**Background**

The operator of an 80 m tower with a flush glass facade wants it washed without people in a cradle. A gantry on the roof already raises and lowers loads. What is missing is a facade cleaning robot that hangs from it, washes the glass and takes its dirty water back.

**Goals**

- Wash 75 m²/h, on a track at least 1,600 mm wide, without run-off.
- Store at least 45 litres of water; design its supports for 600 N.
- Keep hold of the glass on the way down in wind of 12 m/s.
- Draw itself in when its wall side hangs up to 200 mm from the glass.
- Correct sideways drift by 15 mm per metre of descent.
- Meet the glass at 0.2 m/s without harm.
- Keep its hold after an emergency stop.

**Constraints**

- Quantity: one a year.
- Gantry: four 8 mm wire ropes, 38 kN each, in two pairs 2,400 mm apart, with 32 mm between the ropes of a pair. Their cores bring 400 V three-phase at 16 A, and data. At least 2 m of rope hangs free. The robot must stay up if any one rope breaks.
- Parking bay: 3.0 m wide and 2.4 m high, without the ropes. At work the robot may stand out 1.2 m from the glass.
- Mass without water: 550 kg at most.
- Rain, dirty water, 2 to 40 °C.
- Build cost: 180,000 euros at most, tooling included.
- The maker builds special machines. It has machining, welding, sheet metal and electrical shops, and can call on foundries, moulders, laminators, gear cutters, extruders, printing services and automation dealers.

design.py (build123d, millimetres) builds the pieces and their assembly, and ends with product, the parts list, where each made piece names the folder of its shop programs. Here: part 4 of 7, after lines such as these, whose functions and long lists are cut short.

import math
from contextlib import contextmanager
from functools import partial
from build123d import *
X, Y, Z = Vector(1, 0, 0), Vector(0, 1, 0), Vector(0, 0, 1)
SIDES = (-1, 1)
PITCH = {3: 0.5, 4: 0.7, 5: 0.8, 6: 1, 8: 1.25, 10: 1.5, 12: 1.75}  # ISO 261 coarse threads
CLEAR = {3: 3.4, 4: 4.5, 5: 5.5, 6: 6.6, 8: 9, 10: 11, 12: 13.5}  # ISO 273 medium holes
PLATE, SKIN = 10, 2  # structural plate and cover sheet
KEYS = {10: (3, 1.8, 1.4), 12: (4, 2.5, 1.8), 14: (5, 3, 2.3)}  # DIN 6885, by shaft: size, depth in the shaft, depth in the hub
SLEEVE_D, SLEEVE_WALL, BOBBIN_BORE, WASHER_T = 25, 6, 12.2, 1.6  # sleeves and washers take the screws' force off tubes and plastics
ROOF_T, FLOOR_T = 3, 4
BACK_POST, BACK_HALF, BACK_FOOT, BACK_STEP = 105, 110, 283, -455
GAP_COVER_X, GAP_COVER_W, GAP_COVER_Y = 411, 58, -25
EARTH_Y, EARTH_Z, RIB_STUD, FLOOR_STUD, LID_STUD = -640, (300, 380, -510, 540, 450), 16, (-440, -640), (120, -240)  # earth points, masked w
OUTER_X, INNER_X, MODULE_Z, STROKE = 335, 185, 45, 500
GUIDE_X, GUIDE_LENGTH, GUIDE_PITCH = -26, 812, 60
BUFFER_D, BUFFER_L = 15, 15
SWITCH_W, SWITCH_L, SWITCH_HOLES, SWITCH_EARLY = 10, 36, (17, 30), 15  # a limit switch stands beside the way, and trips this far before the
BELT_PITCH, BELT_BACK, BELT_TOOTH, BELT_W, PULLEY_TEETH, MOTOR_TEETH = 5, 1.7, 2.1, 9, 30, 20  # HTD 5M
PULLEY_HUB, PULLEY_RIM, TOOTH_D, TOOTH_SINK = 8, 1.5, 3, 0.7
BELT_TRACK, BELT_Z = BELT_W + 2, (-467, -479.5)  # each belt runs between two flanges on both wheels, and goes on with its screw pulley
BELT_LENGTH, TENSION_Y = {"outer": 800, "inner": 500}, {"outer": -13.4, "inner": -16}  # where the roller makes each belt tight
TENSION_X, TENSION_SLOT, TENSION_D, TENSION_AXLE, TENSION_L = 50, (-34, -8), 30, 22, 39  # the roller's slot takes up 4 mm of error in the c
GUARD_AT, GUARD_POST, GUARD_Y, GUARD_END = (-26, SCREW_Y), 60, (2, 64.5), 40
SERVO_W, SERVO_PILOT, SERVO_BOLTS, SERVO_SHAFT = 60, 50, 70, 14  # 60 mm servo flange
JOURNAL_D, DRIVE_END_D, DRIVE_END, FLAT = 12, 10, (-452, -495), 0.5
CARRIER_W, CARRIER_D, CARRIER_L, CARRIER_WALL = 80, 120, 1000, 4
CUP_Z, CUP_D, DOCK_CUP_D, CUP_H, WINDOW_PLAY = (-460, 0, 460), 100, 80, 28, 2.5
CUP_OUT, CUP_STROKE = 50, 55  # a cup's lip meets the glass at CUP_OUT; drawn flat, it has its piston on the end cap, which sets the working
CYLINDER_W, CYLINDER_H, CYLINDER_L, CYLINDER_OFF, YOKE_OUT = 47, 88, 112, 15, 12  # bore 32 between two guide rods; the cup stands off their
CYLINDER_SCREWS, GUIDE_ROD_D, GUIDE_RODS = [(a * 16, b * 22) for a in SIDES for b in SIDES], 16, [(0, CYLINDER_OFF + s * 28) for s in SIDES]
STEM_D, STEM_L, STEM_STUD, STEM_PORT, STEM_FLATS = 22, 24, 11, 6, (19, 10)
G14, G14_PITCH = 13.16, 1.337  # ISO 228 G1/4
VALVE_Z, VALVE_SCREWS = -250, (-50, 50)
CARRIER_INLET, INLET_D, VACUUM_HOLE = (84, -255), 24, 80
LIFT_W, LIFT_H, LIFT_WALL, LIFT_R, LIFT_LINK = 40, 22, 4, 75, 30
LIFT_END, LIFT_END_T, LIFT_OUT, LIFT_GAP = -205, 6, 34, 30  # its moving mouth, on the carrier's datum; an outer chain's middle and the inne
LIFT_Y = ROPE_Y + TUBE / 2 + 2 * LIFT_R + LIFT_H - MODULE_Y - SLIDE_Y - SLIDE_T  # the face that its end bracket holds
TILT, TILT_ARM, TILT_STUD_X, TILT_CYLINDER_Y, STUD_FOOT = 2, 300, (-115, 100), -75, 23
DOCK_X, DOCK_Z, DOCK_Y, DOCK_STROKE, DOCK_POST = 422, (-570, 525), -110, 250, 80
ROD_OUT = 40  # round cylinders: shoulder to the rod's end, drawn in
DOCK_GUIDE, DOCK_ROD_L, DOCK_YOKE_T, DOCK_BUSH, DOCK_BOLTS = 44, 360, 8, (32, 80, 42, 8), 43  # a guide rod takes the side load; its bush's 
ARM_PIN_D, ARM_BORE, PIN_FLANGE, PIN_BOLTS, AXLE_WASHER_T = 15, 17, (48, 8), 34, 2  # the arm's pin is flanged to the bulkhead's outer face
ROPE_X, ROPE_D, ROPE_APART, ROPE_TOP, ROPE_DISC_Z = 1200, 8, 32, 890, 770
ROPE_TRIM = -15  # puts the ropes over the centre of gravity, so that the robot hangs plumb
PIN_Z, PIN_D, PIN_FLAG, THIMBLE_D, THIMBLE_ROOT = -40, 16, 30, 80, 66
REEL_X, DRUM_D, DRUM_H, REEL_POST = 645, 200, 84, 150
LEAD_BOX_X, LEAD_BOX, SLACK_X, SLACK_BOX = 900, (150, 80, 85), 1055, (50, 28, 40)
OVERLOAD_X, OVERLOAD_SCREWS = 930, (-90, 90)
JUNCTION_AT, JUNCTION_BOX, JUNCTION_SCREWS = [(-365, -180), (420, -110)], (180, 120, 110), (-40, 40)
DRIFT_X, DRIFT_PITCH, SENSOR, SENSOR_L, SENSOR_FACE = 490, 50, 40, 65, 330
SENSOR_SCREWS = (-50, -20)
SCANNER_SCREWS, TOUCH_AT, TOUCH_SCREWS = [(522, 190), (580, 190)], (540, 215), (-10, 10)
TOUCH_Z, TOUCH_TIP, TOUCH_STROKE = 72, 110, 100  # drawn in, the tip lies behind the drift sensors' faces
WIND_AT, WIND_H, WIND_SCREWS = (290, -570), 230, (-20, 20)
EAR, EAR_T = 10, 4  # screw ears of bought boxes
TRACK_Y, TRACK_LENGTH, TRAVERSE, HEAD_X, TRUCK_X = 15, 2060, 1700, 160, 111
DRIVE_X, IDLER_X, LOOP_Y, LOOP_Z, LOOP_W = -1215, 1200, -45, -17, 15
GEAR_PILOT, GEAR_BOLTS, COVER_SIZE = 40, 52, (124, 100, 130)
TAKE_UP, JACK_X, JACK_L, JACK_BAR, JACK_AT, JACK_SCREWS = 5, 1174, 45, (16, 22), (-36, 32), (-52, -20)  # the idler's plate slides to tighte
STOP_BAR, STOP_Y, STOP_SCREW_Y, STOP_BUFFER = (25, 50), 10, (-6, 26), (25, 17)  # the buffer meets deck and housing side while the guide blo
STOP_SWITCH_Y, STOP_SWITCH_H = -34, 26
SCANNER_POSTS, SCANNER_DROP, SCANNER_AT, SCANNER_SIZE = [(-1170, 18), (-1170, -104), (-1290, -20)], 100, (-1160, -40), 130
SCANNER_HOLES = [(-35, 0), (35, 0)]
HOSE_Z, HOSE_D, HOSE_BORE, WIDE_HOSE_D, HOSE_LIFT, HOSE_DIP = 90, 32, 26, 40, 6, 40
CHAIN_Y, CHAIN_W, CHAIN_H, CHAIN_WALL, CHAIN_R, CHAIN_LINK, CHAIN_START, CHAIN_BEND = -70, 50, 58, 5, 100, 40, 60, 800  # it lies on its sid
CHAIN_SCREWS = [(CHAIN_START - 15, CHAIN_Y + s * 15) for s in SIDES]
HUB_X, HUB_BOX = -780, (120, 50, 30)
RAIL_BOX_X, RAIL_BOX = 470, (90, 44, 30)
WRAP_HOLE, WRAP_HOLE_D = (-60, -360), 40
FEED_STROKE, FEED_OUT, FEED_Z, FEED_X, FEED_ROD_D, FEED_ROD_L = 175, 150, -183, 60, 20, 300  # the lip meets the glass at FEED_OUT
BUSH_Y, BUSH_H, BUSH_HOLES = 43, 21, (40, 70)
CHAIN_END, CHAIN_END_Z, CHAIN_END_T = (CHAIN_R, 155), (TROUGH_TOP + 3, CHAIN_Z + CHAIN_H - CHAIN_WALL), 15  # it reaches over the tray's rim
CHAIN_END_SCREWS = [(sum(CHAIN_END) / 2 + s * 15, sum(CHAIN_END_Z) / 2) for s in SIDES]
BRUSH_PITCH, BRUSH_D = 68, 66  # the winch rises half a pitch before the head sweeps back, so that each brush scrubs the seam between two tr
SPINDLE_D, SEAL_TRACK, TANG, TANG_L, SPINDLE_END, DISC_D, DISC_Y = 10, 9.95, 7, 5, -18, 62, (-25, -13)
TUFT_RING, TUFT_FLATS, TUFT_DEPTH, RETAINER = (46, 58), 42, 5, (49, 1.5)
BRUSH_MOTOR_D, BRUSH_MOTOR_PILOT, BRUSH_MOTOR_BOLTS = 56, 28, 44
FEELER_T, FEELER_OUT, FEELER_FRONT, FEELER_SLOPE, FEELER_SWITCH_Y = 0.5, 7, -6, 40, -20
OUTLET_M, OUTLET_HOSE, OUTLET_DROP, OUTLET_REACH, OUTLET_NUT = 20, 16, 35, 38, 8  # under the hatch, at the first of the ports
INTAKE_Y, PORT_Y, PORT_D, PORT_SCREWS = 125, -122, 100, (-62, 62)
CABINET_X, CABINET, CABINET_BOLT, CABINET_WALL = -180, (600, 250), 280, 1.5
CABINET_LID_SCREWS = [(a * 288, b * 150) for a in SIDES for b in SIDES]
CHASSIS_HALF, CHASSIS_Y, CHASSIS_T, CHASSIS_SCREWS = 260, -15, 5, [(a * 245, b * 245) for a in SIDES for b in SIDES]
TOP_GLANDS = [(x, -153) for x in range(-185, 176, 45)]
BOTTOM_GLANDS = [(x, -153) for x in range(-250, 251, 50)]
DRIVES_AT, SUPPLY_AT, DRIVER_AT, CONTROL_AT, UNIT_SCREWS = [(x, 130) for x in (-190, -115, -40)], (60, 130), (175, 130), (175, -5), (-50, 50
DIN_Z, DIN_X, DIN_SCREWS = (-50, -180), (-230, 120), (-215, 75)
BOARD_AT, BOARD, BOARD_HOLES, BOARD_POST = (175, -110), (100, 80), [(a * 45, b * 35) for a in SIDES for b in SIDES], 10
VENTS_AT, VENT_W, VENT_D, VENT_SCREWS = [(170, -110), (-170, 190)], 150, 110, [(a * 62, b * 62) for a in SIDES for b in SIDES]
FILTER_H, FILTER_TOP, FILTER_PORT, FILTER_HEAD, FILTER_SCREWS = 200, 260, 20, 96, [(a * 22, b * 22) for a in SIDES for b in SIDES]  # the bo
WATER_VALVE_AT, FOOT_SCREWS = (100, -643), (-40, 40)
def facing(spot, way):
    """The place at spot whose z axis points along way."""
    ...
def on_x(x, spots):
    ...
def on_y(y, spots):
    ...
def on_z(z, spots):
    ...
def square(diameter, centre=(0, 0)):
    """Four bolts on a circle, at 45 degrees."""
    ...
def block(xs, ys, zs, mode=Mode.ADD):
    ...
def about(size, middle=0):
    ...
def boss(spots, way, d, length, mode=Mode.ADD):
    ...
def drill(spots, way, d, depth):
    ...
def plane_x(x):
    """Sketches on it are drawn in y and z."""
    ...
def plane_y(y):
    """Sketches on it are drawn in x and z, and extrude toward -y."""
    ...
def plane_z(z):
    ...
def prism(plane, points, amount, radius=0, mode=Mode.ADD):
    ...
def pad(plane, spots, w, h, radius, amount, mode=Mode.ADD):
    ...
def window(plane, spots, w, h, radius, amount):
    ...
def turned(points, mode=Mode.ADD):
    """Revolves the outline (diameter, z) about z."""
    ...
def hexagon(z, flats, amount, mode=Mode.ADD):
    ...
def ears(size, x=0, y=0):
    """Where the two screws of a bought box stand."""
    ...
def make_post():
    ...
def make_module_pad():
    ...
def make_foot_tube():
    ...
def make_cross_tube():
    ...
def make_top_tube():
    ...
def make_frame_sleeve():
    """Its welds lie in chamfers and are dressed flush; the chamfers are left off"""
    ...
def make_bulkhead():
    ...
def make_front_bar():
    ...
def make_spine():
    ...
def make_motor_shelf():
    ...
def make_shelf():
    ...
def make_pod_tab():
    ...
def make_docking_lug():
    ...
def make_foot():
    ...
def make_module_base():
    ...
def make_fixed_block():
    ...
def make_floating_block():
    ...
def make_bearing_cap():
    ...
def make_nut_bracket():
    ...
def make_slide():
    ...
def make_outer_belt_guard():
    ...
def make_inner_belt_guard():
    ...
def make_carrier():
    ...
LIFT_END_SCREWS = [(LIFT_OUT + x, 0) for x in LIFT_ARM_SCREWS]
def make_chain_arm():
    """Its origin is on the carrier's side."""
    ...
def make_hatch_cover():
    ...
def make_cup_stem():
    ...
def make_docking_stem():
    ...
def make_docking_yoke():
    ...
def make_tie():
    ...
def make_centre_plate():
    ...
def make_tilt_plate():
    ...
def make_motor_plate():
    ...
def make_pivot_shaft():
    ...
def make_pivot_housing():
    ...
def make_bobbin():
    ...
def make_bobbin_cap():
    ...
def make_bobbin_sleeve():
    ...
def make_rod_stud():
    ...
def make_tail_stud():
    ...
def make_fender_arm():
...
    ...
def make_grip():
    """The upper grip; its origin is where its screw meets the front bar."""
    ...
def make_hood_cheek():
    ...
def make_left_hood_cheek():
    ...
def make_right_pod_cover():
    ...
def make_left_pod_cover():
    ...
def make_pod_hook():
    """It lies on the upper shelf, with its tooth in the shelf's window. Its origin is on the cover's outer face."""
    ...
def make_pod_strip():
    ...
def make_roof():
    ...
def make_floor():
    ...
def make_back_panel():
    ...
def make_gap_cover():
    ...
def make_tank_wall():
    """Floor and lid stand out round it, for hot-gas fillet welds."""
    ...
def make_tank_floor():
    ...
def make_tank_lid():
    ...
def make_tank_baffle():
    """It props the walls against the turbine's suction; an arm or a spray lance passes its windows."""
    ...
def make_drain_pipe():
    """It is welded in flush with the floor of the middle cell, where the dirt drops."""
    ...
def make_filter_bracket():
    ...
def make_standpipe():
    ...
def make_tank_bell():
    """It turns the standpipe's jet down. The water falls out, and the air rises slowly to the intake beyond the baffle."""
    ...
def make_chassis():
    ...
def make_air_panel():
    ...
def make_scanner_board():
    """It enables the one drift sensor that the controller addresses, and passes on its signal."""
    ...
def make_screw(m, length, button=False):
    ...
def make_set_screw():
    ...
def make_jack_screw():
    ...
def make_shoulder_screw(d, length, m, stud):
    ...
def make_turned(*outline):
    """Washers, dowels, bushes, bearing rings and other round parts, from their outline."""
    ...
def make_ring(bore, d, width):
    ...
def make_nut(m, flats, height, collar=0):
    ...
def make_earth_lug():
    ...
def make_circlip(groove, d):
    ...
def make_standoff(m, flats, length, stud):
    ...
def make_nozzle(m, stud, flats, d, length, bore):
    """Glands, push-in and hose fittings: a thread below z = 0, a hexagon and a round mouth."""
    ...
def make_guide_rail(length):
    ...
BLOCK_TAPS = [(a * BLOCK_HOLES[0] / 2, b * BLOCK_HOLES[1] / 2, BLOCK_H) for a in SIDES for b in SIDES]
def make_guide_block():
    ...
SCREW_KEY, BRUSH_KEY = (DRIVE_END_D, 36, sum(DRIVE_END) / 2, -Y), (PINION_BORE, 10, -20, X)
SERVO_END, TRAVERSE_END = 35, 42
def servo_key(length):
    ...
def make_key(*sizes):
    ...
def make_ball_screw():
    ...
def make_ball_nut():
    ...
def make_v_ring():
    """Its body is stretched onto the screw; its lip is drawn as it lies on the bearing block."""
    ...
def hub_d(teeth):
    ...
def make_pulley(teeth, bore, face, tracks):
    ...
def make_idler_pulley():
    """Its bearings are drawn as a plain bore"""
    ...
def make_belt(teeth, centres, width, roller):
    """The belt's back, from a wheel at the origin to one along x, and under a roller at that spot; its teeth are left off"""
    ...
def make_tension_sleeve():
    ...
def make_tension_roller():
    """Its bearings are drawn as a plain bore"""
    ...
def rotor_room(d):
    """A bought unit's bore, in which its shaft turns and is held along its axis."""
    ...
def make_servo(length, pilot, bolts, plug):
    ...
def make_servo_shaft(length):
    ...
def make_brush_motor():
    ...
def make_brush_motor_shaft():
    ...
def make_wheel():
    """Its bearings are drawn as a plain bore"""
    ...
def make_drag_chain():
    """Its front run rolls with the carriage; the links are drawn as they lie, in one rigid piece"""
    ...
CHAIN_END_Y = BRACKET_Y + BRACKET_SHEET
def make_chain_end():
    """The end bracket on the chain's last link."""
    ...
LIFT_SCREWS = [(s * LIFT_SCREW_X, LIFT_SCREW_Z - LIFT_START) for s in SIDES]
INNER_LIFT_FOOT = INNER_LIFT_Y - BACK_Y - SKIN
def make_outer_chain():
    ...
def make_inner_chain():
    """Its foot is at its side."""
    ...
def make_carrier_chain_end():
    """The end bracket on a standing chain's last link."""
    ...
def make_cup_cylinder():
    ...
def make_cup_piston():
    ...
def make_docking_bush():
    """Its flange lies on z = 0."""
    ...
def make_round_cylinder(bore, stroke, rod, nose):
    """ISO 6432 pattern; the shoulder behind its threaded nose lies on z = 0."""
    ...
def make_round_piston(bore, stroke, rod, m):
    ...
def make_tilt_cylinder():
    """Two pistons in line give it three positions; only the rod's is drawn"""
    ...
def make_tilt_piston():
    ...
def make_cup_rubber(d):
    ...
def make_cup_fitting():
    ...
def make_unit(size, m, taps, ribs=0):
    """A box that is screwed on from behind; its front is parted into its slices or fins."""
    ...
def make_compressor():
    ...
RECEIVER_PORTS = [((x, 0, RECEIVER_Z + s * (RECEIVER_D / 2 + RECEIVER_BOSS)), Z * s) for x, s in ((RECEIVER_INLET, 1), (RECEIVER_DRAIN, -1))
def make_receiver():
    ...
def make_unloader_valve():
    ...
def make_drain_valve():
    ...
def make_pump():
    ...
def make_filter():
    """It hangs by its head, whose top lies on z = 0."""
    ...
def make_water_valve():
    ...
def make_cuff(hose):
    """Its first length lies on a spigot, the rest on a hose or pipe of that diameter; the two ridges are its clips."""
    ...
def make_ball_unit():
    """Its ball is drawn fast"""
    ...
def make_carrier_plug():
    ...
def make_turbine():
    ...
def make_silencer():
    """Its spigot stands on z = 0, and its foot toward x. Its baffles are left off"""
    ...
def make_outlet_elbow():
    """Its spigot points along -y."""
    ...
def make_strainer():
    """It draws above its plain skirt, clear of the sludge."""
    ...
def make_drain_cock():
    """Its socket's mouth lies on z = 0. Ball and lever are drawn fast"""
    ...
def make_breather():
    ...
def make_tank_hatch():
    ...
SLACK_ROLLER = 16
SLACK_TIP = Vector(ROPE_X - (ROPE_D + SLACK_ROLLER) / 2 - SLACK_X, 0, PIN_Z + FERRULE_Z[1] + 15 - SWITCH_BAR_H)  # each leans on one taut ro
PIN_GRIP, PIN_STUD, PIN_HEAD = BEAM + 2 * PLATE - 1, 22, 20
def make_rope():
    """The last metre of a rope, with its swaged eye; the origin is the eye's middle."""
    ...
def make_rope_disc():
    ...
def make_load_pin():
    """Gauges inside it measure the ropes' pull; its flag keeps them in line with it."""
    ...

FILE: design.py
def make_eared_box(size, roller=None):
    """A switch has a sprung lever with a roller at that spot."""
    w, d, h = size
    with BuildPart() as box:
        pad(plane_z(0), [(0, 0)], w, d, 5, h)
        chamfer(box.edges().group_by(Axis.Z)[-1], 2)
        window(plane_z(0.7 * h), [(0, 0)], w + 2, d + 2, 5, 1)
        pad(plane_z(0), [(0, 0)], w - 2, d - 2, 4, 0.8 * h)
        pad(plane_z(0), [(0, 0)], w + 2 * EAR + 2, 16, 4, EAR_T)
        drill(on_z(0, ears(size)), Z, CLEAR[4], EAR_T)
        if roller:
            lever = roller - Z * (h - 5)
            boss([Z * (h - 5)], lever, 6, lever.length)
            boss([roller - Y * (ROPE_APART / 2 - 3)], Y, SLACK_ROLLER, ROPE_APART - 6)
    return box.part


def make_overload_switch():
    """The amplifier and trip relay of a load pin."""
    with BuildPart() as unit:
        pad(plane_z(0), [(0, 0)], 200, 30, 4, EAR_T)
        block((-78, -30), about(30), (0, 40))
        block((70, 78), about(24), (0, 36))
        boss([(-30, 0, 22)], X, 10, 100)
        boss([(x, 0, 22) for x in range(-20, 65, 10)], X, 26, 5)
        drill([(x, 0, 0) for x in OVERLOAD_SCREWS], Z, CLEAR[5], EAR_T)
    return unit.part


def make_eddy_sensor():
    with BuildPart() as sensor:
        block(about(SENSOR), (-SENSOR, 0), (0, SENSOR))
        chamfer(sensor.edges(), 2)
        block(about(SENSOR - 4), (-SENSOR_L, -SENSOR), (0, SENSOR - 6))
        boss([(0, -SENSOR_L, 20)], -Y, 12, 12)
        drill([(0, y, 0) for y in SENSOR_SCREWS], Z, 5, 10)
    return sensor.part


def make_touch_sensor():
    with BuildPart() as sensor:
        pad(plane_z(0), [(0, 0)], 34, 18, 3, 90)
        boss([(0, TOUCH_TIP - 10, TOUCH_Z)], -Y, 16, TOUCH_STROKE + 60)
        drill([(0, -50, TOUCH_Z)], Y, 10.06, TOUCH_STROKE + 10)
        drill([(0, -50, TOUCH_Z)], Y, 8.06, TOUCH_STROKE + 60)
        drill([(x, 0, 0) for x in TOUCH_SCREWS], Z, 5, 10)
    return sensor.part


def make_touch_feeler():
    with BuildPart() as feeler_rod:
        boss([(0, -50, TOUCH_Z)], Y, 10, 10)
        boss([(0, -50, TOUCH_Z)], Y, 8, TOUCH_TIP + 50)
        boss([(0, TOUCH_TIP, TOUCH_Z)], -Y, 18, 8)
    return feeler_rod.part


def make_block_switch(height):
    """Its head stands at the origin, and its foot runs along x."""
    with BuildPart() as switch:
        block((0, SWITCH_L), about(SWITCH_W), (0, SWITCH_W))
        block((0, SWITCH_W), about(SWITCH_W), (0, height))
        drill([(x, 0, 0) for x in SWITCH_HOLES], Z, CLEAR[3], SWITCH_W)
    return switch.part


WIND_HUB = WIND_H - 15


def make_anemometer():
    with BuildPart() as body:
        turned([(0, 0), (60, 0), (60, 14), (26, 16), (26, 70), (52, 80), (52, 160), (24, 190), (24, WIND_HUB - 0.5), (0, WIND_HUB - 0.5)])
        drill([(x, 0, 0) for x in WIND_SCREWS], Z, 5, 10)
        with Locations((0, 0, WIND_HUB)), Locations(Rot(180, 0, 0)):
            rotor_room(8)
    return body.part


def make_wind_cups():
    with BuildPart() as star:
        turned([(0, WIND_HUB - 40), (16, WIND_HUB - 40), (16, WIND_HUB - 20), (8, WIND_HUB - 20), (8, WIND_HUB), (36, WIND_HUB), (36, WIND_H + 10), (20, WIND_H + 20), (0, WIND_H + 20)])
        for angle in (20, 140, 260):
            out = X.rotate(Axis.Z, angle)
            mouth = Plane(Z * WIND_H + out * 72, x_dir=out, z_dir=Z)
            with BuildSketch(mouth) as section:
                Circle(30)
                Circle(28, mode=Mode.SUBTRACT)
                Rectangle(40, 40, align=Align.MIN, mode=Mode.INTERSECT)
            revolve(section.sketch, Axis(mouth.origin, mouth.y_dir))
            boss([Z * WIND_H + mouth.y_dir * 5], out, 6, 44.5)
    return star.part


def make_laser_scanner():
    with BuildPart() as case:
        pad(plane_z(-8), [(0, 0)], 100, 60, 6, 8)
        pad(plane_z(-8), [(0, 0)], SCANNER_SIZE, SCANNER_SIZE, 10, -100)
        chamfer(case.edges().group_by(Axis.Z)[0], 4)
        drill(on_z(0, SCANNER_HOLES), -Z, 6, 14)
    return case.part


def make_sonar():
    with BuildPart() as sensor:
        turned([(0, -42), (30, -42), (30, 0), (34, 0), (34, 40), (14, 44), (14, 60), (0, 60)])
        hexagon(0, 36, 6)
    return sensor.part


def make_cabinet():
    (size, depth), wall = CABINET, CABINET_WALL
    with BuildPart() as case:
        block(about(size), (-depth, 0), about(size))
        block(about(size - 2 * wall), (-depth, -wall), about(size - 2 * wall), Mode.SUBTRACT)
        boss(on_y(0, CHASSIS_SCREWS), -Y, 16, -CHASSIS_Y)
        drill(on_y(CHASSIS_Y, CHASSIS_SCREWS), Y, 6, 12)
        pad(plane_y(15 - depth), CABINET_LID_SCREWS, 22, 20, 2, 15)
        drill(on_y(-depth, CABINET_LID_SCREWS), Y, 5, 15)
        drill(on_y(0, square(2 * math.sqrt(2) * CABINET_BOLT)), -Y, CLEAR[8], wall)
        for s, glands in zip(SIDES, (BOTTOM_GLANDS, TOP_GLANDS)):
            block(about(size - 40), about(40, glands[0][1]), (s * size / 2, s * (size / 2 - 6)))
            drill(on_z(s * size / 2, glands), Z * -s, 20, 6)
    return case.part


VENT_SCREW_SPOTS = [(x + a, z + b) for x, z in VENTS_AT for a, b in VENT_SCREWS]


def make_cabinet_lid():
    with BuildPart() as lid:
        pad(plane_y(0), [(0, 0)], CABINET[0], CABINET[0], 4, SKIN)
        drill(on_y(0, CABINET_LID_SCREWS + VENT_SCREW_SPOTS), -Y, CLEAR[5], SKIN)
        drill(on_y(0, VENTS_AT), -Y, VENT_D, SKIN)
        boss(on_y(0, [LID_STUD]), Y, 6, 12)  # earth stud
    return lid.part


def make_vent(depth):
    """Its filter mat and impeller are left off"""
    with BuildPart() as vent:
        pad(plane_z(0), [(0, 0)], VENT_W, VENT_W, 8, depth)
        drill([(0, 0, 0)], Z, VENT_D, depth - 3)
        window(plane_z(depth - 6), [(0, y) for y in range(-48, 49, 12)], VENT_D + 10, 7, 2, 6)
        drill(on_z(0, VENT_SCREWS), Z, 5, 15)
    return vent.part


def make_din_rail():
    side = [(12.5, 1), (12.5, 7.5), (17.5, 7.5), (17.5, 6.5), (13.5, 6.5), (13.5, 0)]
    with BuildPart() as rail:
        prism(plane_x(DIN_X[0]), side + [(-y, z) for y, z in reversed(side)], DIN_X[1] - DIN_X[0])
        drill([(x, 0, 0) for x in DIN_SCREWS], Z, CLEAR[4], 1)
    return rail.part


def make_din_unit(size, slices):
    """Its clip snaps behind the flanges of a 35 mm rail to EN 60715."""
    w, d, h = size
    with BuildPart() as unit:
        block(about(w), about(d), (4, 0.6 * h))
        block(about(w), about(45), (4, h))
        for k in range(1, slices):
            block(about(1, w * (k / slices - 0.5)), about(d), (0.5 * h, h), Mode.SUBTRACT)
        block(about(w), about(35), (6.5, 7.5), Mode.SUBTRACT)
        block(about(w), about(33.8), (0, 7.5), Mode.SUBTRACT)
    return unit.part


def make_tape_switch():
    with BuildPart() as strip:
        pad(plane_z(0), [(0, 0)], 60, 12, 2, FEELER_OUT - FEELER_T - 0.6)
    return strip.part


def make_bristles():
    """The tufts are drawn as one ring"""
    ledge, tips = RETAINER[0] + 1, TUFT_DEPTH - DISC_Y[1]
    with BuildPart() as ring:
        turned([(0, 0), (TUFT_RING[1] - 0.3, 0), (TUFT_RING[1] - 0.3, TUFT_DEPTH), (BRUSH_D, tips), (ledge + 2, tips), (ledge, TUFT_DEPTH), (0, TUFT_DEPTH)])
        drive_flats(0, 0.3, Mode.SUBTRACT)
    return ring.part


BUSH_TAPS = [(a * BUSH_HOLES[0] / 2, b * BUSH_HOLES[1] / 2, BUSH_H) for a in SIDES for b in SIDES]
HORN = [(30, 0), (38, 0), (46, -45), (40, -45), (30, -15)]


def make_ball_bush():
    with BuildPart() as housing:
        prism(plane_y(48), [(-27, BUSH_H), (-27, 2), (-16, -20), (16, -20), (27, 2), (27, BUSH_H)], 96)
        drill([(0, -48, 0)], Y, FEED_ROD_D + 0.03, 96)
        drill(BUSH_TAPS, -Z, 6, 12)
    return housing.part


# Parts list: each name has its shape's function and its entry in the product

ALU, SHEET, STEEL, STAINLESS = "aluminium 6061-T6", "aluminium 5052-H32", "mild steel S235", "stainless steel 304"
WHITE, BLACK, DARK, GREY, ZINC = "white paint", "black paint", "dark grey paint", "light grey paint", "zinc steel"
BRIGHT, POLISHED, BLACK_PLASTIC, RUBBER = "aluminium", "stainless steel", "black plastic", "black rubber"


def threads(m, spots, way, depth, pitch=None, male=False):
    return [{"male": male, "d": m, "pitch": pitch or PITCH[m], "from": list(spot), "to": list(Vector(spot) + way * depth)} for spot in spots]


def stud(m, length, pitch=None, start=0):
    return threads(m, [(0, 0, start)], Z, length, pitch, male=True)


def socket(m, start, length, pitch=None):
    return threads(m, [(0, 0, start)], Z, length, pitch)


def made(material, finish, *makers, **more):
    return {make.__name__[5:].replace("_", " ").capitalize(): (make, {"folder": make.__name__[5:], "material": material, "finish": finish, **more}) for make in makers}


def bought(title, material, finish, grams, make, *sizes, **more):
    return partial(make, *sizes), {"bought": title, "material": material, "finish": finish, "grams": grams, **more}


def standard(title, make, *sizes):
    return partial(make, *sizes), {"bought": title, "finish": POLISHED}


def bearing(number, bore, ring, d, width):
    return {f"Bearing {number} inner ring": standard(f"BEARING {number}", make_ring, bore, ring, width), f"Bearing {number} outer ring": standard(f"BEARING {number}", make_ring, ring + 0.5, d, width)}


def standoff(m, flats, length, foot):
    return bought(f"hexagon standoff M{m} x {length}, male-female", "stainless steel", POLISHED, round(0.0065 * flats**2 * length), make_standoff, m, flats, length, foot, threads=stud(m, -foot) + socket(m, length, -min(3 * m, length - 3)))


def parallel_key(d, length, z, way):
    return bought(f"key {KEYS[d][0]} x {KEYS[d][0]} x {length} to DIN 6885", "steel C45", "bright steel", round(0.008 * KEYS[d][0] ** 2 * length), make_key, d, length, z, way)


def grommet(hole, wall, bore):
    outline = (bore, -wall - 2), (hole + 1, -wall - 2), (hole + 3, -wall), (hole, -wall), (hole, 0), (hole + 6, 0), (hole + 6, 2), (bore, 2)
    return bought(f"cable grommet for a {hole} mm hole in {wall} mm", "rubber", RUBBER, hole // 5, make_turned, *outline)


def stop_buffer(d, length, m, foot, grams):
    outline = (0, -foot), (m, -foot), (m, 0), (d, 0), (d, length - 2), (d - 4, length), (0, length)
    return bought(f"rubber stop buffer {d} x {length}, M{m} stud", "rubber", RUBBER, grams, make_turned, *outline, threads=stud(m, -foot))


def unit(title, finish, grams, size, m, taps, ribs=0):
    return bought(title, "aluminium", finish, grams, make_unit, size, m, taps, ribs, threads=threads(m, on_z(0, taps), Z, 15))


def floor_unit(title, finish, grams, make, ports=()):
    return bought(title, "aluminium", finish, grams, make, threads=[*threads(6, [(x, 0, 0) for x in FOOT_SCREWS], Z, 15), *ports])


def pulley(teeth, bore, face, grams, tracks=1):
    title = f"timing pulley HTD 5M, {teeth} teeth, {'two tracks, each ' if tracks > 1 else ''}{face} between flanges, bore {bore} with keyway"
    return bought(title, "aluminium 6061", BRIGHT, grams, make_pulley, teeth, bore, face, tracks, threads=threads(4, [(0, bore / 2, PULLEY_HUB / 2)], Y, (hub_d(teeth) - bore) / 2))


def belt(teeth, centres, width, length, roller=None):
    return bought(f"timing belt HTD 5M, {width} wide, {length} long", "rubber", RUBBER, round(0.004 * width * length), make_belt, teeth, centres, width, roller, flexible=True)


def guide_rod(length):
    outline = (0, 18), (8, 18), (8, 0), (FEED_ROD_D, 0), (FEED_ROD_D, length - 1), (FEED_ROD_D - 2, length), (0, length)
    return bought(f"hardened shaft {FEED_ROD_D} h6 x {length}, stainless, tapped M8", "stainless steel", "ground steel", round(2.4 * length), make_turned, *outline, threads=socket(8, 0, 18))


def stem_threads(length):
    return stud(8, 2 - length, start=-2) + socket(G14, STEM_L, -11, G14_PITCH) + threads(5, [(0, STEM_FLATS[0] / 2, STEM_PORT)], -Y, 6)


def slack_switch(s):
    return bought("slack-rope limit switch 24 V, IP67, with cranked roller lever", "zinc", DARK, 200, make_eared_box, SLACK_BOX, SLACK_TIP + Y * (s * ROPE_TRIM))


def round_cylinder(name, bore, stroke, rod, nose, m, grams):
    title = f"round air cylinder {bore} x {stroke}, stainless, with magnetic switches"
    return {f"{name} cylinder": bought(title, "stainless steel", POLISHED, grams[0], make_round_cylinder, bore, stroke, rod, nose, threads=stud(nose, 22, 1.5)),
            f"{name} piston": bought(title, "stainless steel", POLISHED, grams[1], make_round_piston, bore, stroke, rod, m, threads=socket(m, ROD_OUT, -18))}


SERVO = "servo motor 400 W, 1.27 N m, 3000 rpm, with 24 V brake and absolute encoder"
GEAR_SERVO = "servo motor 200 W, 0.64 N m, with absolute encoder and planetary gearbox 10:1"
BRUSH_MOTOR = "brushless motor 24 V 160 W, 3000 rpm, with planetary gearbox 10:1"
BALL_SCREW = "ball screw and nut 16 x 16, hard chromed, with wipers and grease reservoir, thread 850 long, 7.1 kN"
CUP_CYLINDER = f"twin-guide air cylinder 32 x {CUP_STROKE}, two {GUIDE_ROD_D} mm rods in plain bushes, 180 N side load, with wipers and magnetic switches"
TENSIONER = f"belt tension roller {TENSION_D}, on sealed ball bearings and a sleeve for M8"
DRAG_CHAIN = f"cable drag chain {CHAIN_H} x {CHAIN_W}, radius {CHAIN_R}, with a divider, side sliders and end brackets"
LIFT_CHAIN = f"cable drag chain {LIFT_H} x {LIFT_W}, radius {LIFT_R}, with end brackets and strain relief"
TOUCH_SENSOR = f"touch distance sensor 24 V, motor-driven feeler, 0 to {TOUCH_STROKE} mm"
TILT_CYLINDER = "three-position air cylinder 32 x 21, with bushed eyes"
CUP, DOCKING_CUP = [f"vacuum suction cup {d} mm, flat, non-marking, G1/4 male with sealing ring" for d in (CUP_D, DOCK_CUP_D)]
ANEMOMETER = "cup anemometer, 24 V"
CABINET_TITLE = "stainless enclosure 600 x 600 x 250, IP55 with its filters"
ACROSS, UPRIGHT = [(x, 0) for x in UNIT_SCREWS], [(0, y) for y in UNIT_SCREWS]

PARTS = {
    **made(ALU, DARK, make_post, make_module_pad, make_foot_tube, make_cross_tube, make_top_tube, make_bulkhead, make_front_bar, make_spine, make_motor_shelf, make_shelf, make_pod_tab, make_docking_lug, make_foot, make_frame_sleeve, make_carrier, make_rail_beam),
    **made(ALU, BRIGHT, make_module_base, make_fixed_block, make_floating_block, make_bearing_cap, make_nut_bracket, make_slide, make_tie, make_tilt_plate, make_motor_plate, make_pivot_housing, make_spring_seat, make_docking_yoke, make_scanner_plate, make_cable_duct),
    **made(ALU, BRIGHT, make_drive_plate, make_idler_plate, make_stop_block, make_scanner_shelf, make_feed_plate, make_feed_bracket, make_belt_clamp, make_yoke, make_gear_case, make_back_plate, make_air_panel, make_chassis, make_tongue_nut, make_jack_block, make_suction_tail, make_bumper_plate),
    **made(ALU, BLACK, make_fender_arm, make_deck, make_housing_side, make_chain_guide),
    **made(ALU, "#b4632a paint", make_conduit),
    **made(SHEET, WHITE, make_wide_door, make_narrow_door, make_door_rib, make_blister),
    **made(SHEET, BLACK, make_hood_cheek, make_left_hood_cheek, make_right_pod_cover, make_left_pod_cover, make_pod_hook, make_roof, make_floor, make_chain_tray, make_housing_wrap, make_housing_face),
    **made(SHEET, DARK, make_pod_strip, make_gap_cover, make_hatch_cover, make_outer_belt_guard, make_inner_belt_guard, make_bumper_case, make_bumper_lid),
    **made(SHEET, GREY, make_centre_plate, make_back_panel),
    **made(SHEET, BRIGHT, make_chain_bracket, make_chain_arm, make_probe_arm, make_filter_bracket),
    **made(STEEL, ZINC, make_top_beam, make_beam_sleeve, make_beam_pad, make_outrigger, make_saddle, make_reel_guard, make_reel_drum, make_reel_bowl, make_reel_lid, make_switch_bar, make_head_cheek, make_head_cap, make_sensor_mast, make_sensor_tab, make_switch_flag),

    **made(STAINLESS, POLISHED, make_pivot_shaft, make_pivot_pin, make_bobbin_sleeve, make_brush_spindle, make_thimble, make_brush_retainer, make_lip_frame),
    **made("spring steel", ZINC, make_fender_spring),
    **made("stainless spring steel 301", POLISHED, make_side_feeler, make_end_feeler),
    **made(STAINLESS, POLISHED, make_rod_stud, make_tail_stud, threads=stud(10, 3 - STUD_FOOT, start=-3)),
    **made(STAINLESS, POLISHED, make_cup_stem, threads=stem_threads(STEM_STUD)),
    **made(STAINLESS, POLISHED, make_docking_stem, threads=stem_threads(STEM_STUD + DOCK_YOKE_T)),
    **made("phosphor bronze", "bronze", make_pinion),
    **made("acetal (POM)", "white plastic", make_bobbin, make_bobbin_cap, make_idler_gear, make_brush_disc),
    **made("PVC", "dark grey plastic", make_head_shell),
    **made("PP", BLACK_PLASTIC, make_tank_wall, make_tank_floor, make_tank_lid, make_tank_baffle, make_standpipe, make_drain_pipe, make_tank_bell),
    **made("PA12", BLACK_PLASTIC, make_grip, make_motor_cover, make_pulley_guard, make_conduit_holder, make_sump, make_hose_coupler),
    **made("foam", "black foam", make_bumper_pad),
    **made("rubber EPDM", RUBBER, make_suction_lip),
    **made("FR4", "green", make_scanner_board),
    **bearing(6001, 12, 17.1, 28, 8),
    **bearing(6005, 25, 32, 47, 12),
    **bearing(6900, 10, 13.8, 22, 6),
    "Set screw": standard("ISO4026 M4x6", make_set_screw),
    "Dowel": standard("ISO2338 8x30", make_turned, (0, 0), (6.4, 0), (8, 0.8), (8, 29.2), (6.4, 30), (0, 30)),
    "Block dowel": standard("ISO2338 5x16", make_turned, (0, 0), (4, 0), (5, 0.5), (5, 15.5), (4, 16), (0, 16)),
    "Jack screw": standard(f"ISO4017 M6x{JACK_L}", make_jack_screw),
    "Washer": standard("ISO7089 M12", make_ring, 13, 24, 2.5),
    "Bobbin washer": standard("ISO7089 M8", make_ring, 8.4, 16, WASHER_T),
    "Roller washer": standard("ISO7089 M8", make_ring, 8.4, 16, WASHER_T),
    "Roller nut": standard("ISO4032 M8", make_nut, 8, 13, 6.8),
    "Wide washer": bought("large washer 6.4 x 18 x 1.6", "stainless steel", POLISHED, 3, make_ring, 6.4, 18, WASHER_T),
    "Roof grommet": grommet(40, ROOF_T, 32),
    "Carrier grommet": grommet(INLET_D, CARRIER_WALL, 16),
    "Tube grommet": grommet(12, CARRIER_WALL, 7),
    "Wrap grommet": grommet(WRAP_HOLE_D, SKIN, 32),
    "Carrier plug": bought(f"ribbed plug for tube {CARRIER_D} x {CARRIER_W} x {CARRIER_WALL}", "LDPE", BLACK_PLASTIC, 35, make_carrier_plug),
    "End cap": bought("sealing cap 28 x 4, nbr", "rubber NBR", RUBBER, 3, make_turned, (0, 3), (26, 3), (26, 0), (28.04, 0), (28.04, 4), (0, 4)),
    "V-ring": bought("V-ring seal V-16A, nbr", "rubber NBR", RUBBER, 1, make_v_ring),
    "Tube plug": bought("ribbed plug for tube 20 x 2", "LDPE", BLACK_PLASTIC, 2, make_turned, (0, -12), (14, -12), (16.04, -10), (16.04, 0), (19.6, 0), (19.6, 3), (16, 5), (0, 5)),
    "Lock nut": standard("ISO7040 M12", make_nut, 12, 18, 10.8, 3.6),
    "Stud nut": standard("ISO7040 M10", make_nut, 10, 16, 8.4, 3),
    "Axle nut": standard("ISO4035 M10", make_nut, 10, 16, 5),
    "Nut": standard("ISO4032 M6", make_nut, 6, 10, 5.2),
    "Earth lug": bought("bare ring terminal 6 mm2, M6", "copper, tinned", "tin", 2, make_earth_lug),
    "Lock washer": bought("spring lock washer M6, DIN 127 B, 6.1 x 11.8 x 1.6", "stainless steel", POLISHED, 1, make_ring, 6.1, 11.8, WASHER_T),
    "Tie shim": bought("laminated shim 6.4 x 18, peeled to fit", "stainless steel", POLISHED, 3, make_ring, 6.4, 18, WASHER_T),
    "Pivot washer": bought("large washer 8.4 x 30 x 3", "stainless steel", POLISHED, 15, make_ring, 8.4, 30, 3),
    "Rivet nut": bought("blind rivet nut M8, flat head, sheet 3-5.5, steel", "zinc steel", ZINC, 7, make_turned, (8, -18), (11, -18), (11, 0), (16, 0), (16, 1.5), (8, 1.5), threads=socket(8, 1.5, -19.5)),
    "Stud circlip": bought("shaft circlip DIN 471 10 x 1, groove 9.6 x 1.1", "spring steel", POLISHED, 0.4, make_circlip, 9.6, 13, flexible=True),
    "Screw circlip": bought("shaft circlip DIN 471 12 x 1, groove 11.5 x 1.1", "spring steel", POLISHED, 0.5, make_circlip, 11.5, 15, flexible=True),
    "Axle washer": bought("hardened washer 10.5 x 20 x 2, 300 HV", "steel, hardened", ZINC, 4, make_ring, 10.5, 20, AXLE_WASHER_T),
    "Axle screw": bought("shoulder screw 12 x 40, M10, ISO 7379, 12.9", "alloy steel 12.9", "blackened steel", 58, make_shoulder_screw, 12, 40, 10, 16, threads=stud(10, -13, start=-3)),
    "Arm bush": bought(f"flanged plain bush {ARM_PIN_D} x {ARM_BORE} x 9, flange 23, bronze with a PTFE lining", "bronze", "bronze", 5, make_turned, (ARM_PIN_D, -8), (ARM_BORE, -8), (ARM_BORE, 0), (23, 0), (23, 0.9), (ARM_PIN_D, 0.9)),
    "Screw lock nut": bought("round lock nut M12 x 1, with a nose", "steel", "blackened steel", 14, make_turned, (12, 0), (17, 0), (17, 5.5), (22, 5.5), (22, 10.5), (12, 10.5), threads=socket(12, 0, 10.5, 1)),
    "Large panel nut": bought("thin nut M30 x 1.5", "stainless steel", POLISHED, 28, make_nut, 30, 36, 8, threads=socket(30, 0, 8, 1.5)),
    "Small panel nut": bought("thin nut M22 x 1.5", "stainless steel", POLISHED, 16, make_nut, 22, 27, 8, threads=socket(22, 0, 8, 1.5)),
    "Panel standoff": standoff(6, 13, BACK_POST, 9),
    "Guard standoff": standoff(6, 10, GUARD_POST, 9),
    "Cover standoff": standoff(6, 10, GAP_COVER_Y - DOCK_Y - PLATE // 2, 9),
    "Reel standoff": standoff(6, 10, REEL_POST, 9),
    "Scanner standoff": standoff(6, 13, SCANNER_DROP, 9),
    "Board standoff": standoff(3, 5.5, BOARD_POST, 6),
    "Module rail": bought(f"profile rail 20, {GUIDE_LENGTH} long, hard chromed", "bearing steel", "ground steel", 1790, make_guide_rail, GUIDE_LENGTH),
    "Traverse rail": bought(f"profile rail 20, {TRACK_LENGTH} long, hard chromed", "bearing steel", "ground steel", 4550, make_guide_rail, TRACK_LENGTH),
    "Guide block": bought("ball guide carriage 20, hard chromed, with stainless balls, wipers, steel scrapers and grease reservoir, 17.8 kN", "bearing steel", "ground steel", 300, make_guide_block, threads=threads(5, BLOCK_TAPS, -Z, 7)),
    "Ball screw": bought(BALL_SCREW, "bearing steel", "bright steel", 1300, make_ball_screw, threads=stud(JOURNAL_D, 12, 1, DRIVE_END[0])),
    "Ball nut": bought(BALL_SCREW, "bearing steel", "grey steel", 228, make_ball_nut),
    "Screw pulley": pulley(PULLEY_TEETH, DRIVE_END_D, BELT_TRACK, 75),
    "Servo pulley": pulley(MOTOR_TEETH, SERVO_SHAFT, BELT_TRACK, 50, tracks=2),
    "Traverse pulley": pulley(PULLEY_TEETH, SERVO_SHAFT, LOOP_W + 2, 95),
    "Idler pulley": bought("toothed idler HTD 5M, 30 teeth, on two sealed ball bearings, bore 12", "aluminium 6061", BRIGHT, 130, make_idler_pulley),
    "Outer belt": belt((MOTOR_TEETH, PULLEY_TEETH), OUTER_X, BELT_W, BELT_LENGTH["outer"], (TENSION_X, TENSION_Y["outer"])),
    "Inner belt": belt((MOTOR_TEETH, PULLEY_TEETH), INNER_X, BELT_W, BELT_LENGTH["inner"], (TENSION_X, TENSION_Y["inner"])),
    "Traverse belt": belt((PULLEY_TEETH, PULLEY_TEETH), IDLER_X - DRIVE_X, LOOP_W, 2 * (IDLER_X - DRIVE_X) + PULLEY_TEETH * BELT_PITCH),
    "Tension sleeve": bought(TENSIONER, "stainless steel", POLISHED, 100, make_tension_sleeve),
    "Tension roller": bought(TENSIONER, "stainless steel", POLISHED, 55, make_tension_roller),
    "Servo": bought(SERVO, "aluminium", BLACK, 1730, make_servo, 150, SERVO_PILOT, SERVO_BOLTS, 120, threads=threads(5, on_z(0, square(SERVO_BOLTS)), Z, 12)),
    "Servo shaft": bought(SERVO, "steel", "bright steel", 125, make_servo_shaft, SERVO_END),
    "Traverse servo": bought(GEAR_SERVO, "aluminium", BLACK, 1770, make_servo, 124, GEAR_PILOT, GEAR_BOLTS, 88, threads=threads(5, on_z(0, square(GEAR_BOLTS)), Z, 12)),
    "Traverse shaft": bought(GEAR_SERVO, "steel", "bright steel", 130, make_servo_shaft, TRAVERSE_END),
    "Brush motor": bought(BRUSH_MOTOR, "aluminium", BLACK, 1500, make_brush_motor, threads=threads(5, on_z(0, square(BRUSH_MOTOR_BOLTS)), Z, 10)),
    "Brush motor shaft": bought(BRUSH_MOTOR, "steel", "bright steel", 90, make_brush_motor_shaft),
    "Key": parallel_key(*BRUSH_KEY),
    "Screw key": parallel_key(*SCREW_KEY),
    "Servo key": parallel_key(*servo_key(SERVO_END)),
    "Buffer": stop_buffer(BUFFER_D, BUFFER_L, 4, 10, 6),
    "Traverse buffer": stop_buffer(*STOP_BUFFER, 6, 18, 22),
    "Limit switch": bought("inductive block switch 24 V, PNP, IP67, senses at its side, range 5", "PBT", BLACK_PLASTIC, 20, make_block_switch, 36),
    "Traverse switch": bought("inductive block switch 24 V, PNP, IP67, senses at its end, range 6", "PBT", BLACK_PLASTIC, 18, make_block_switch, STOP_SWITCH_H),
    "Rubber mount": bought("rubber buffer mount 20 x 20 M6, stud 10 mm and tapped hole", "steel and rubber", RUBBER, 20, make_turned, (0, -10), (6, -10), (6, 0), (20, 0), (20, 20), (6, 20), (6, 13), (0, 13), threads=stud(6, -10) + socket(6, 20, -7)),
    "Lip seal": bought("rotary shaft seal 10 x 22 x 7, type A, nbr", "rubber NBR", RUBBER, 4, make_turned, (SEAL_TRACK, 4), (14, 0), (22, 0), (22, 7), (19, 7), (19, 2), (15, 2), (13, 6), (SEAL_TRACK, 6)),
    "Feed rod": guide_rod(FEED_ROD_L),
    "Docking rod": guide_rod(DOCK_ROD_L),
    "Docking bush": bought(f"flanged linear plain bearing {FEED_ROD_D} x {DOCK_BUSH[1]}, with dry-running liner", "aluminium", BRIGHT, 130, make_docking_bush),
    "Ball unit": bought("ball transfer unit 12 x 12, stainless housing, non-marking plastic ball", "stainless steel", POLISHED, 8, make_ball_unit),
    "Ball bush": bought("housed linear ball bush 20, long, sealed", "aluminium", BRIGHT, 570, make_ball_bush, threads=threads(6, BUSH_TAPS, -Z, 12)),
    "Wheel": bought("wheel 150 x 32, with a soft non-marking tread, on ball bearings, bore 12", "PA6", RUBBER, 520, make_wheel),
    "Drag chain": bought(DRAG_CHAIN, "PA6", BLACK_PLASTIC, 1900, make_drag_chain, threads=threads(5, on_z(0, CHAIN_SCREWS), Z, CHAIN_WALL)),
    "Chain end": bought(DRAG_CHAIN, "PA6", BLACK_PLASTIC, 30, make_chain_end, threads=threads(5, on_y(CHAIN_END_Y, CHAIN_END_SCREWS), Y, CHAIN_END_T)),
    "Outer chain": bought(LIFT_CHAIN, "PA6", BLACK_PLASTIC, 230, make_outer_chain),
    "Inner chain": bought(LIFT_CHAIN, "PA6", BLACK_PLASTIC, 260, make_inner_chain, threads=threads(5, on_x(INNER_LIFT_FOOT, LIFT_SCREWS), -X, INNER_LIFT_FOOT - LIFT_W / 2)),
    "Carrier chain end": bought(LIFT_CHAIN, "PA6", BLACK_PLASTIC, 10, make_carrier_chain_end, threads=threads(4, on_y(LIFT_Y, LIFT_END_SCREWS), Y, LIFT_END_T)),
    "Cup cylinder": bought(CUP_CYLINDER, "aluminium", BRIGHT, 1000, make_cup_cylinder, threads=threads(6, on_z(0, CYLINDER_SCREWS), Z, 15)),
    "Cup piston": bought(CUP_CYLINDER, "stainless steel", POLISHED, 650, make_cup_piston, threads=socket(8, CYLINDER_L + YOKE_OUT, -STEM_STUD - 0.5)),
    **round_cylinder("Docking", 32, DOCK_STROKE, 12, 30, 8, (620, 330)),
    **round_cylinder("Feed", 25, FEED_STROKE, 10, 22, 6, (330, 145)),
    "Tilt cylinder": bought(TILT_CYLINDER, "stainless steel", POLISHED, 520, make_tilt_cylinder),
    "Tilt piston": bought(TILT_CYLINDER, "stainless steel", POLISHED, 150, make_tilt_piston),
    "Cup": bought(CUP, "rubber NBR", RUBBER, 50, make_cup_rubber, CUP_D),
    "Cup fitting": bought(CUP, "aluminium", BRIGHT, 25, make_cup_fitting, threads=stud(G14, -9, G14_PITCH)),
    "Docking cup": bought(DOCKING_CUP, "rubber NBR", RUBBER, 35, make_cup_rubber, DOCK_CUP_D),
    "Docking cup fitting": bought(DOCKING_CUP, "aluminium", BRIGHT, 25, make_cup_fitting, threads=stud(G14, -9, G14_PITCH)),
    "Push-in fitting": bought("push-in fitting M5, tube 4", "brass", POLISHED, 3, make_nozzle, 5, 4, 7, 7, 13, 2.5, threads=stud(5, -4)),
    "Hose fitting": bought("tank connector M12 x 1.5 with sealing ring, hose 9", "stainless steel", POLISHED, 28, make_nozzle, 12, 18, 19, 9, 24, 6, threads=stud(12, -18, 1.5)),
    "Back nut": bought("flanged back nut M12 x 1.5", "stainless steel", POLISHED, 9, make_nut, 12, 19, 6, threads=socket(12, 0, 6, 1.5)),
    "Drip valve": bought("anti-drip check valve M8 x 1, opens at 0.5 bar, tube 6", "stainless steel", POLISHED, 25, make_nozzle, 8, 10, 14, 12, 40, 4, threads=stud(8, -10, 1)),
    "Hose cuff": bought(f"EPDM hose cuff {HOSE_D}, with two worm-drive clips", "rubber EPDM", RUBBER, 60, make_cuff, HOSE_D),
    "Wide cuff": bought(f"EPDM hose cuff {HOSE_D} to {WIDE_HOSE_D}, with two worm-drive clips", "rubber EPDM", RUBBER, 80, make_cuff, WIDE_HOSE_D),
    "Non-return cuff": bought(f"EPDM hose cuff {HOSE_D} to {WIDE_HOSE_D}, with a duckbill non-return valve and two worm-drive clips", "rubber EPDM", RUBBER, 90, make_cuff, WIDE_HOSE_D),
    "Coupling": bought("water quick coupling M22 x 1.5, self-sealing", "stainless steel", POLISHED, 70, make_nozzle, 22, 22, 27, 22, 18, 9, threads=stud(22, -22, 1.5)),
    "Cup valves": unit("valve block 24 V: electronic regulator (1 bar to land, 6 bar to hold), three 5/3 valves with closed centre, three ejectors with check valves, blow-off valves and vacuum switches", "grey plastic", 1000, (60, 130, 60), 6, [(0, z) for z in VALVE_SCREWS], 4),
    "Valve terminal": unit("valve terminal 24 V: eight 5/3 valves with closed centre, regulators for the feed (2 bar) and the docking pull (3.5 bar), and four outlets of air, 24 V and bus", "grey plastic", 2200, (220, 110, 80), 5, ACROSS, 10),
    "Service unit": unit("air service unit: filter, regulator 6 bar, pressure switch and safety valve", "grey plastic", 1400, (160, 150, 80), 5, ACROSS, 3),
    "Dump valve": unit("safety dump and soft-start valve 24 V, two channels, vents when dead", "grey plastic", 800, (120, 50, 60), 5, ACROSS, 2),
    "Docking ejectors": unit("four vacuum ejectors 24 V, with check valves, blow-off valves and vacuum switches", "grey plastic", 900, (140, 90, 70), 5, ACROSS, 4),
    "Compressor": floor_unit("oil-free compressor 230 V 750 W, 100 l/min, 8 bar, with thermal cut-out and a stainless-braided PTFE delivery hose for 230 C", DARK, 14000, make_compressor),
    "Receiver": floor_unit("air receiver 10 l, 11 bar", "blue paint", 5200, make_receiver, [thread for spot, out in RECEIVER_PORTS for thread in threads(G14, [spot], -out, 12, G14_PITCH)]),
    "Unloader valve": bought("compressor check valve G1/4, 200 C, with an unloader that vents the delivery hose at each stop", "brass", "brass", 130, make_unloader_valve, threads=stud(G14, -9, G14_PITCH)),
    "Drain valve": bought("timed condensate drain valve G1/4, 24 V 8 W", "brass", BLACK_PLASTIC, 220, make_drain_valve, threads=stud(G14, -9, G14_PITCH)),
    "Pump": floor_unit("diaphragm water pump 24 V 60 W, 4 l/min, self-priming, with check valves and a bypass that opens at 6 bar", BLACK, 2100, make_pump),
    "Filter": bought("water filter housing 5 inch, with cartridge", "PP", "blue plastic", 1100, make_filter, threads=threads(5, on_z(0, FILTER_SCREWS), -Z, 12)),
    "Water valve": floor_unit("solenoid water valve 24 V 8 W, normally closed, stainless", POLISHED, 450, make_water_valve),
    "Suction turbine": bought("wet suction turbine 230 V 600 W, with float valve, thermal cut-out and flange gasket", "aluminium", DARK, 3200, make_turbine),
    "Silencer": bought(f"exhaust silencer with drop separator, for hose {HOSE_D}", "PP", BLACK_PLASTIC, 130, make_silencer),
    "Outlet elbow": bought(f"elbow tank connector M{OUTLET_M} x 1.5 with sealing ring, bore 12", "PP", "grey plastic", 25, make_outlet_elbow, threads=stud(OUTLET_M, 30, 1.5)),
    "Outlet nut": bought(f"flanged back nut M{OUTLET_M} x 1.5", "PP", "grey plastic", 4, make_nut, OUTLET_M, 30, OUTLET_NUT, threads=socket(OUTLET_M, 0, OUTLET_NUT, 1.5)),
    "Strainer": bought(f"suction strainer M{OUTLET_M} x 1.5, stainless mesh 0.5 mm", "PP", "grey plastic", 35, make_strainer, threads=socket(OUTLET_M, 0, 12, 1.5)),
    "Drain cock": bought(f"ball cock DN 25, full bore, with a union, a welding socket {HOSE_D} and a hose tail", "PP", "grey plastic", 160, make_drain_cock),
    "Breather": bought("tank breather cap with level switch", "PP", BLACK_PLASTIC, 120, make_breather),
    "Tank hatch": bought(f"screw-top tank hatch {PORT_D}, with EPDM gasket", "PP", BLACK_PLASTIC, 130, make_tank_hatch),
    "Bristles": bought(f"bristle ring {BRUSH_D} mm, polyamide, with two drive flats", "PA6", "blue plastic", 14, make_bristles),
    "Rope": bought("steel wire rope 8 mm with four copper cores and a swaged eye, 38 kN", "steel wire rope", "grey steel", 420, make_rope),
    "Rope disc": bought("rope clamp with striker disc 150 mm", "PA6", "dark grey plastic", 300, make_rope_disc),
    "Load pin": bought(f"load measuring pin {PIN_D} mm, 20 kN, 24 V, IP67, with M12 end", "stainless steel", POLISHED, 280, make_load_pin, threads=stud(12, PIN_STUD - 3, start=PIN_GRIP + 3)),
    "Lead box": bought("terminal box 150 x 80 x 85, IP66", "PC", "#e6e0c8 plastic", 450, make_eared_box, LEAD_BOX),
    "Slack switch": slack_switch(1),
    "Left slack switch": slack_switch(-1),
    "Sensor hub": bought("sensor distribution box 24 V, eight M12 sockets", "PA6", BLACK_PLASTIC, 220, make_eared_box, HUB_BOX),
    "Rail box": bought("sensor terminal box 90 x 44 x 30, IP66", "PC", "light grey plastic", 90, make_eared_box, RAIL_BOX),
    "Overload switch": bought("overload trip unit 24 V for a load pin, two break contacts, IP67", "stainless steel", POLISHED, 700, make_overload_switch),
    "Junction box": unit("junction box 180 x 120 x 110 with terminals, IP66", GREY, 1600, JUNCTION_BOX, 6, [(x, 0) for x in JUNCTION_SCREWS]),
    "Eddy sensor": bought("eddy current sensor 40 x 40, 24 V, range 0 to 50 mm, output 0 to 10 V, with enable input", "PBT", "yellow plastic", 160, make_eddy_sensor, threads=threads(5, [(0, y, 0) for y in SENSOR_SCREWS], Z, 10)),
    "Touch sensor": bought(TOUCH_SENSOR, "aluminium", DARK, 300, make_touch_sensor, threads=threads(5, [(x, 0, 0) for x in TOUCH_SCREWS], Z, 10)),
    "Touch feeler": bought(TOUCH_SENSOR, "aluminium", DARK, 30, make_touch_feeler),
    "Anemometer": bought(ANEMOMETER, "aluminium", BLACK, 550, make_anemometer, threads=threads(5, [(x, 0, 0) for x in WIND_SCREWS], Z, 10)),
    "Wind cups": bought(ANEMOMETER, "PC", BLACK_PLASTIC, 80, make_wind_cups),
    "Laser scanner": bought("laser scanner 24 V 12 W, IP65", "aluminium", "yellow paint", 2000, make_laser_scanner, threads=threads(6, on_z(0, SCANNER_HOLES), -Z, 14)),
    "Sonar": bought("ultrasonic distance sensor M30 x 1.5, 24 V", "PBT", "white plastic", 150, make_sonar, threads=stud(30, -42, 1.5)),
    "White horn": bought("sound horn for an M30 sensor, white", "PBT", "white plastic", 30, make_turned, *HORN, threads=socket(30, 0, -15, 1.5)),
    "Blue horn": bought("sound horn for an M30 sensor, blue", "PBT", "#2f9fd0 plastic", 30, make_turned, *HORN, threads=socket(30, 0, -15, 1.5)),
    "Service plug": bought("round plug with cap, for the hand pendant", "zinc", "grey steel", 180, make_turned, (0, 0), (16, 0), (20, -18), (44, -26), (44, -62), (36, -70), (0, -70)),
    "Feeler switch": bought("sealed tape switch 24 V, 60 long", "PVC", BLACK_PLASTIC, 6, make_tape_switch),
    "Cabinet": bought(CABINET_TITLE, "stainless steel", GREY, 13000, make_cabinet, threads=threads(6, on_y(CHASSIS_Y, CHASSIS_SCREWS), Y, 12) + threads(5, on_y(-CABINET[1], CABINET_LID_SCREWS), Y, 15)
                      + threads(20, on_z(CABINET[0] / 2, TOP_GLANDS), -Z, 6, 1.5) + threads(20, on_z(-CABINET[0] / 2, BOTTOM_GLANDS), Z, 6, 1.5)),
    "Cabinet lid": bought(CABINET_TITLE, "stainless steel", GREY, 5700, make_cabinet_lid, threads=threads(6, on_y(0, [LID_STUD]), Y, 12, male=True)),
    "Gland": bought("cable gland M20 x 1.5, cable 6 to 13 mm or a two-hole insert, nylon, IP68", "PA6", "grey plastic", 10, make_nozzle, 20, 9, 24, 22, 26, 13, threads=stud(20, -9, 1.5)),
    "Filter fan": bought("filter fan 24 V 8 W, 100 m3/h, IP55", "ABS", "light grey plastic", 650, make_vent, 55, threads=threads(5, on_z(0, VENT_SCREWS), Z, 15)),
    "Exit filter": bought("exit filter vent 150, IP55", "ABS", "light grey plastic", 220, make_vent, 30, threads=threads(5, on_z(0, VENT_SCREWS), Z, 15)),
    "Stop button": bought("compact emergency stop M22, IP65, two break contacts", "PA6", "red plastic", 60, make_turned, (0, -45), (22, -45), (22, 0), (30, 0), (30, 12), (40, 16), (40, 26), (30, 32), (0, 32), threads=stud(22, -45, 1.5)),
    "Servo drive": unit("servo drive 230 V 400 W, 2.8 A, 8.4 A peak, with built-in braking chopper and resistor (40 W), brake output and safe torque off", DARK, 1300, (55, 160, 150), 5, UPRIGHT, 4),
    "Power supply": unit("power supply 230 V to 24 V 30 A", BRIGHT, 2200, (100, 150, 130), 5, UPRIGHT, 8),
    "Control supply": unit("power supply 230 V to 24 V 10 A", BRIGHT, 900, (60, 120, 110), 5, UPRIGHT, 5),
    "Brush driver": unit("brushless motor driver 24 V 20 A, with safe torque off", BLACK, 450, (80, 130, 45), 5, UPRIGHT, 6),
    "DIN rail": bought("top-hat rail 35 x 7.5, EN 60715", "zinc steel", ZINC, 120, make_din_rail),
    "Controller": bought("programmable controller 24 V with bus terminals and rope modem", "PC", "light grey plastic", 1500, make_din_unit, (270, 100, 90), 15),
    "Breaker": bought("circuit breaker 400 V 16 A, four-pole, with residual current trip", "PA6", "light grey plastic", 520, make_din_unit, (72, 90, 75), 4),
    "Contactor": bought("contactor 400 V 18 A, coil 24 V", "PA6", "dark grey plastic", 480, make_din_unit, (45, 80, 95), 3),
    "Safety relay": bought("safety relay 24 V, two channels", "PA6", "yellow plastic", 220, make_din_unit, (45, 100, 110), 2),
    "Slack relay": bought("safety relay 24 V, two channels, self-resetting, in the winch's lowering command", "PA6", "yellow plastic", 150, make_din_unit, (22.5, 100, 110), 1),
    "Overload relay": bought("safety relay 24 V, two channels, self-resetting, in the winch's hoisting command", "PA6", "yellow plastic", 150, make_din_unit, (22.5, 100, 110), 1),
    "Recovery relay": bought("relay 24 V with guided contacts, for the gantry's hold-to-run recovery key", "PA6", "yellow plastic", 130, make_din_unit, (22.5, 100, 110), 1),
    "Terminals": bought("rail, earth and fuse terminals, and relays for pumps, water and drain valve, compressor and turbine", "PA6", "grey plastic", 500, make_din_unit, (90, 70, 60), 15),
}


# Assembly

places, bodies, steps = {}, {"frame": []}, [[]]
joins, joints, stops, couples, loops, springs, drives, cables = [], [], [], [], [], [], [], []
HERE = Location()

class Bench:
    """A datum on a body. It puts copies on, and notes their places, their joins and their order."""

    def __init__(self, at, body="frame"):
        self.at, self.body = at, body

    def on(self, place=HERE, body=None):
        return Bench(self.at * place, body or self.body)

    def spot(self, point):
        return [round(v, 3) for v in (self.at * Pos(point)).position]

    def way(self, direction):
        return [round(v, 6) for v in (self.at * Pos(direction)).position - self.at.position]

    def add(self, name, place, body=None):
        places.setdefault(name, []).append(self.at * place)
        copy = f"{name}-{len(places[name])}"
        bodies.setdefault(body or self.body, []).append(copy)
        return copy

    def step(self, copies, way, travel=30):
        """way is the side that they come from, a list of moves outward, or how they get into place."""
        if isinstance(way, Vector):
            how = {"from": self.way(way), "travel": travel}
        elif isinstance(way, list):
            how = {"path": [self.way(move) for move in way]}
        else:
            how = {"in_place": way} if way else {}
        steps[-1].append({"put": copies, **how})

    def put(self, name, at=HERE, way=None, travel=30, **joined):
        """One copy at a place, or one at each of a list of places; a keyword names a join and what it is made to."""
        copies = [self.add(name, place) for place in (at if isinstance(at, list) else [at])]
        self.step(copies, way, travel)
        for kind, others in joined.items():
            joins.extend([copy, other, kind] for copy in copies for other in ([others] if isinstance(others, str) else others))
        return copies if isinstance(at, list) else copies[0]

    def unit(self, names, place, way, travel, body=None, out=HERE):
        """Two parts that are bought as one; the second lies on another body, moved by out."""
        pair = [self.add(names[0], place), self.add(names[1], place * out, body)]
        self.step(pair, way, travel)
        return pair

    def screws(self, m, length, spots, way, button=False, travel=None, path=None):
        """Screws whose heads bear at spots, driven along way."""
        name = f"{'Button' if button else 'Cap'} screw M{m}x{length}"
        PARTS[name] = standard(f"{'ISO7380' if button else 'ISO4762'} M{m}x{length}", make_screw, m, length, button)
        return self.put(name, [facing(spot, -way) for spot in spots], path or -way, travel or length + 2)

    def washered(self, m, length, spots, way, travel=30):
        """Screws on wide washers, which lie at spots."""
        self.fit("Wide washer", spots, -way, travel)
        self.screws(m, length, [Vector(spot) - way * WASHER_T for spot in spots], way)

    def fit(self, name, spots, way, travel=30, **joined):
        """Round parts that stand at spots and point along way, which they also come from."""
        return self.put(name, [facing(spot, way) for spot in spots], way, travel, **joined)

    def bearing(self, number, place, way, body, shaft=None, seat=None, travel=20):
        outer, inner = self.unit((f"Bearing {number} outer ring", f"Bearing {number} inner ring"), place, way, travel, body)
        joins.extend([ring, other, "press"] for ring, other in ((inner, shaft), (outer, seat)) if other)
        return inner

    @contextmanager
    def aside(self, way, travel):
        """What is put on inside is built as a group first, and then comes from way."""
        steps.append([])
        yield
        group = steps.pop()
        name = group[0]["put"][0] + " group"
        steps[-1].append({"group": name, "steps": group})
        self.step(["@" + name], way, travel)

    def joint(self, name, kind, moves, at, axis, travel=None):
        joints.append({"name": name, "type": kind, "on": self.body, "moves": moves, "at": self.spot(at), "axis": self.way(axis), **({"range": travel} if travel else {})})

    def slide(self, name, moves, at, axis, travel, ends):
        self.joint(name, "slide", moves, at, axis, travel)
        stops.extend({"joint": name, "at": end, "between": list(pair)} for end, pair in zip(travel, ends))


def couple(follows, drive, between, **how):
    couples.append({"follows": follows, "drive": drive, "between": between, **how})


def drive(joint, by, rated, peak, speed, **more):
    drives.append({"joint": joint, "by": by, "rated": rated, "peak": peak, "speed": speed, **more})


def stroke(bench, name, at, axis, travel, pair, force, speed, moves=None):
    """A cylinder's slide, which ends where its piston meets its caps."""
    bench.slide(name, moves or name, at, axis, travel, [pair[::-1]] * 2)
    drive(name, pair, *force, speed)


def lying(spot, x, z):
    return Plane(Vector(spot), x_dir=x, z_dir=z).location


def hand(s):
    """Turns a plate that is drawn for the right side over to the left."""
    return Rot(0, 90 - 90 * s, 0)
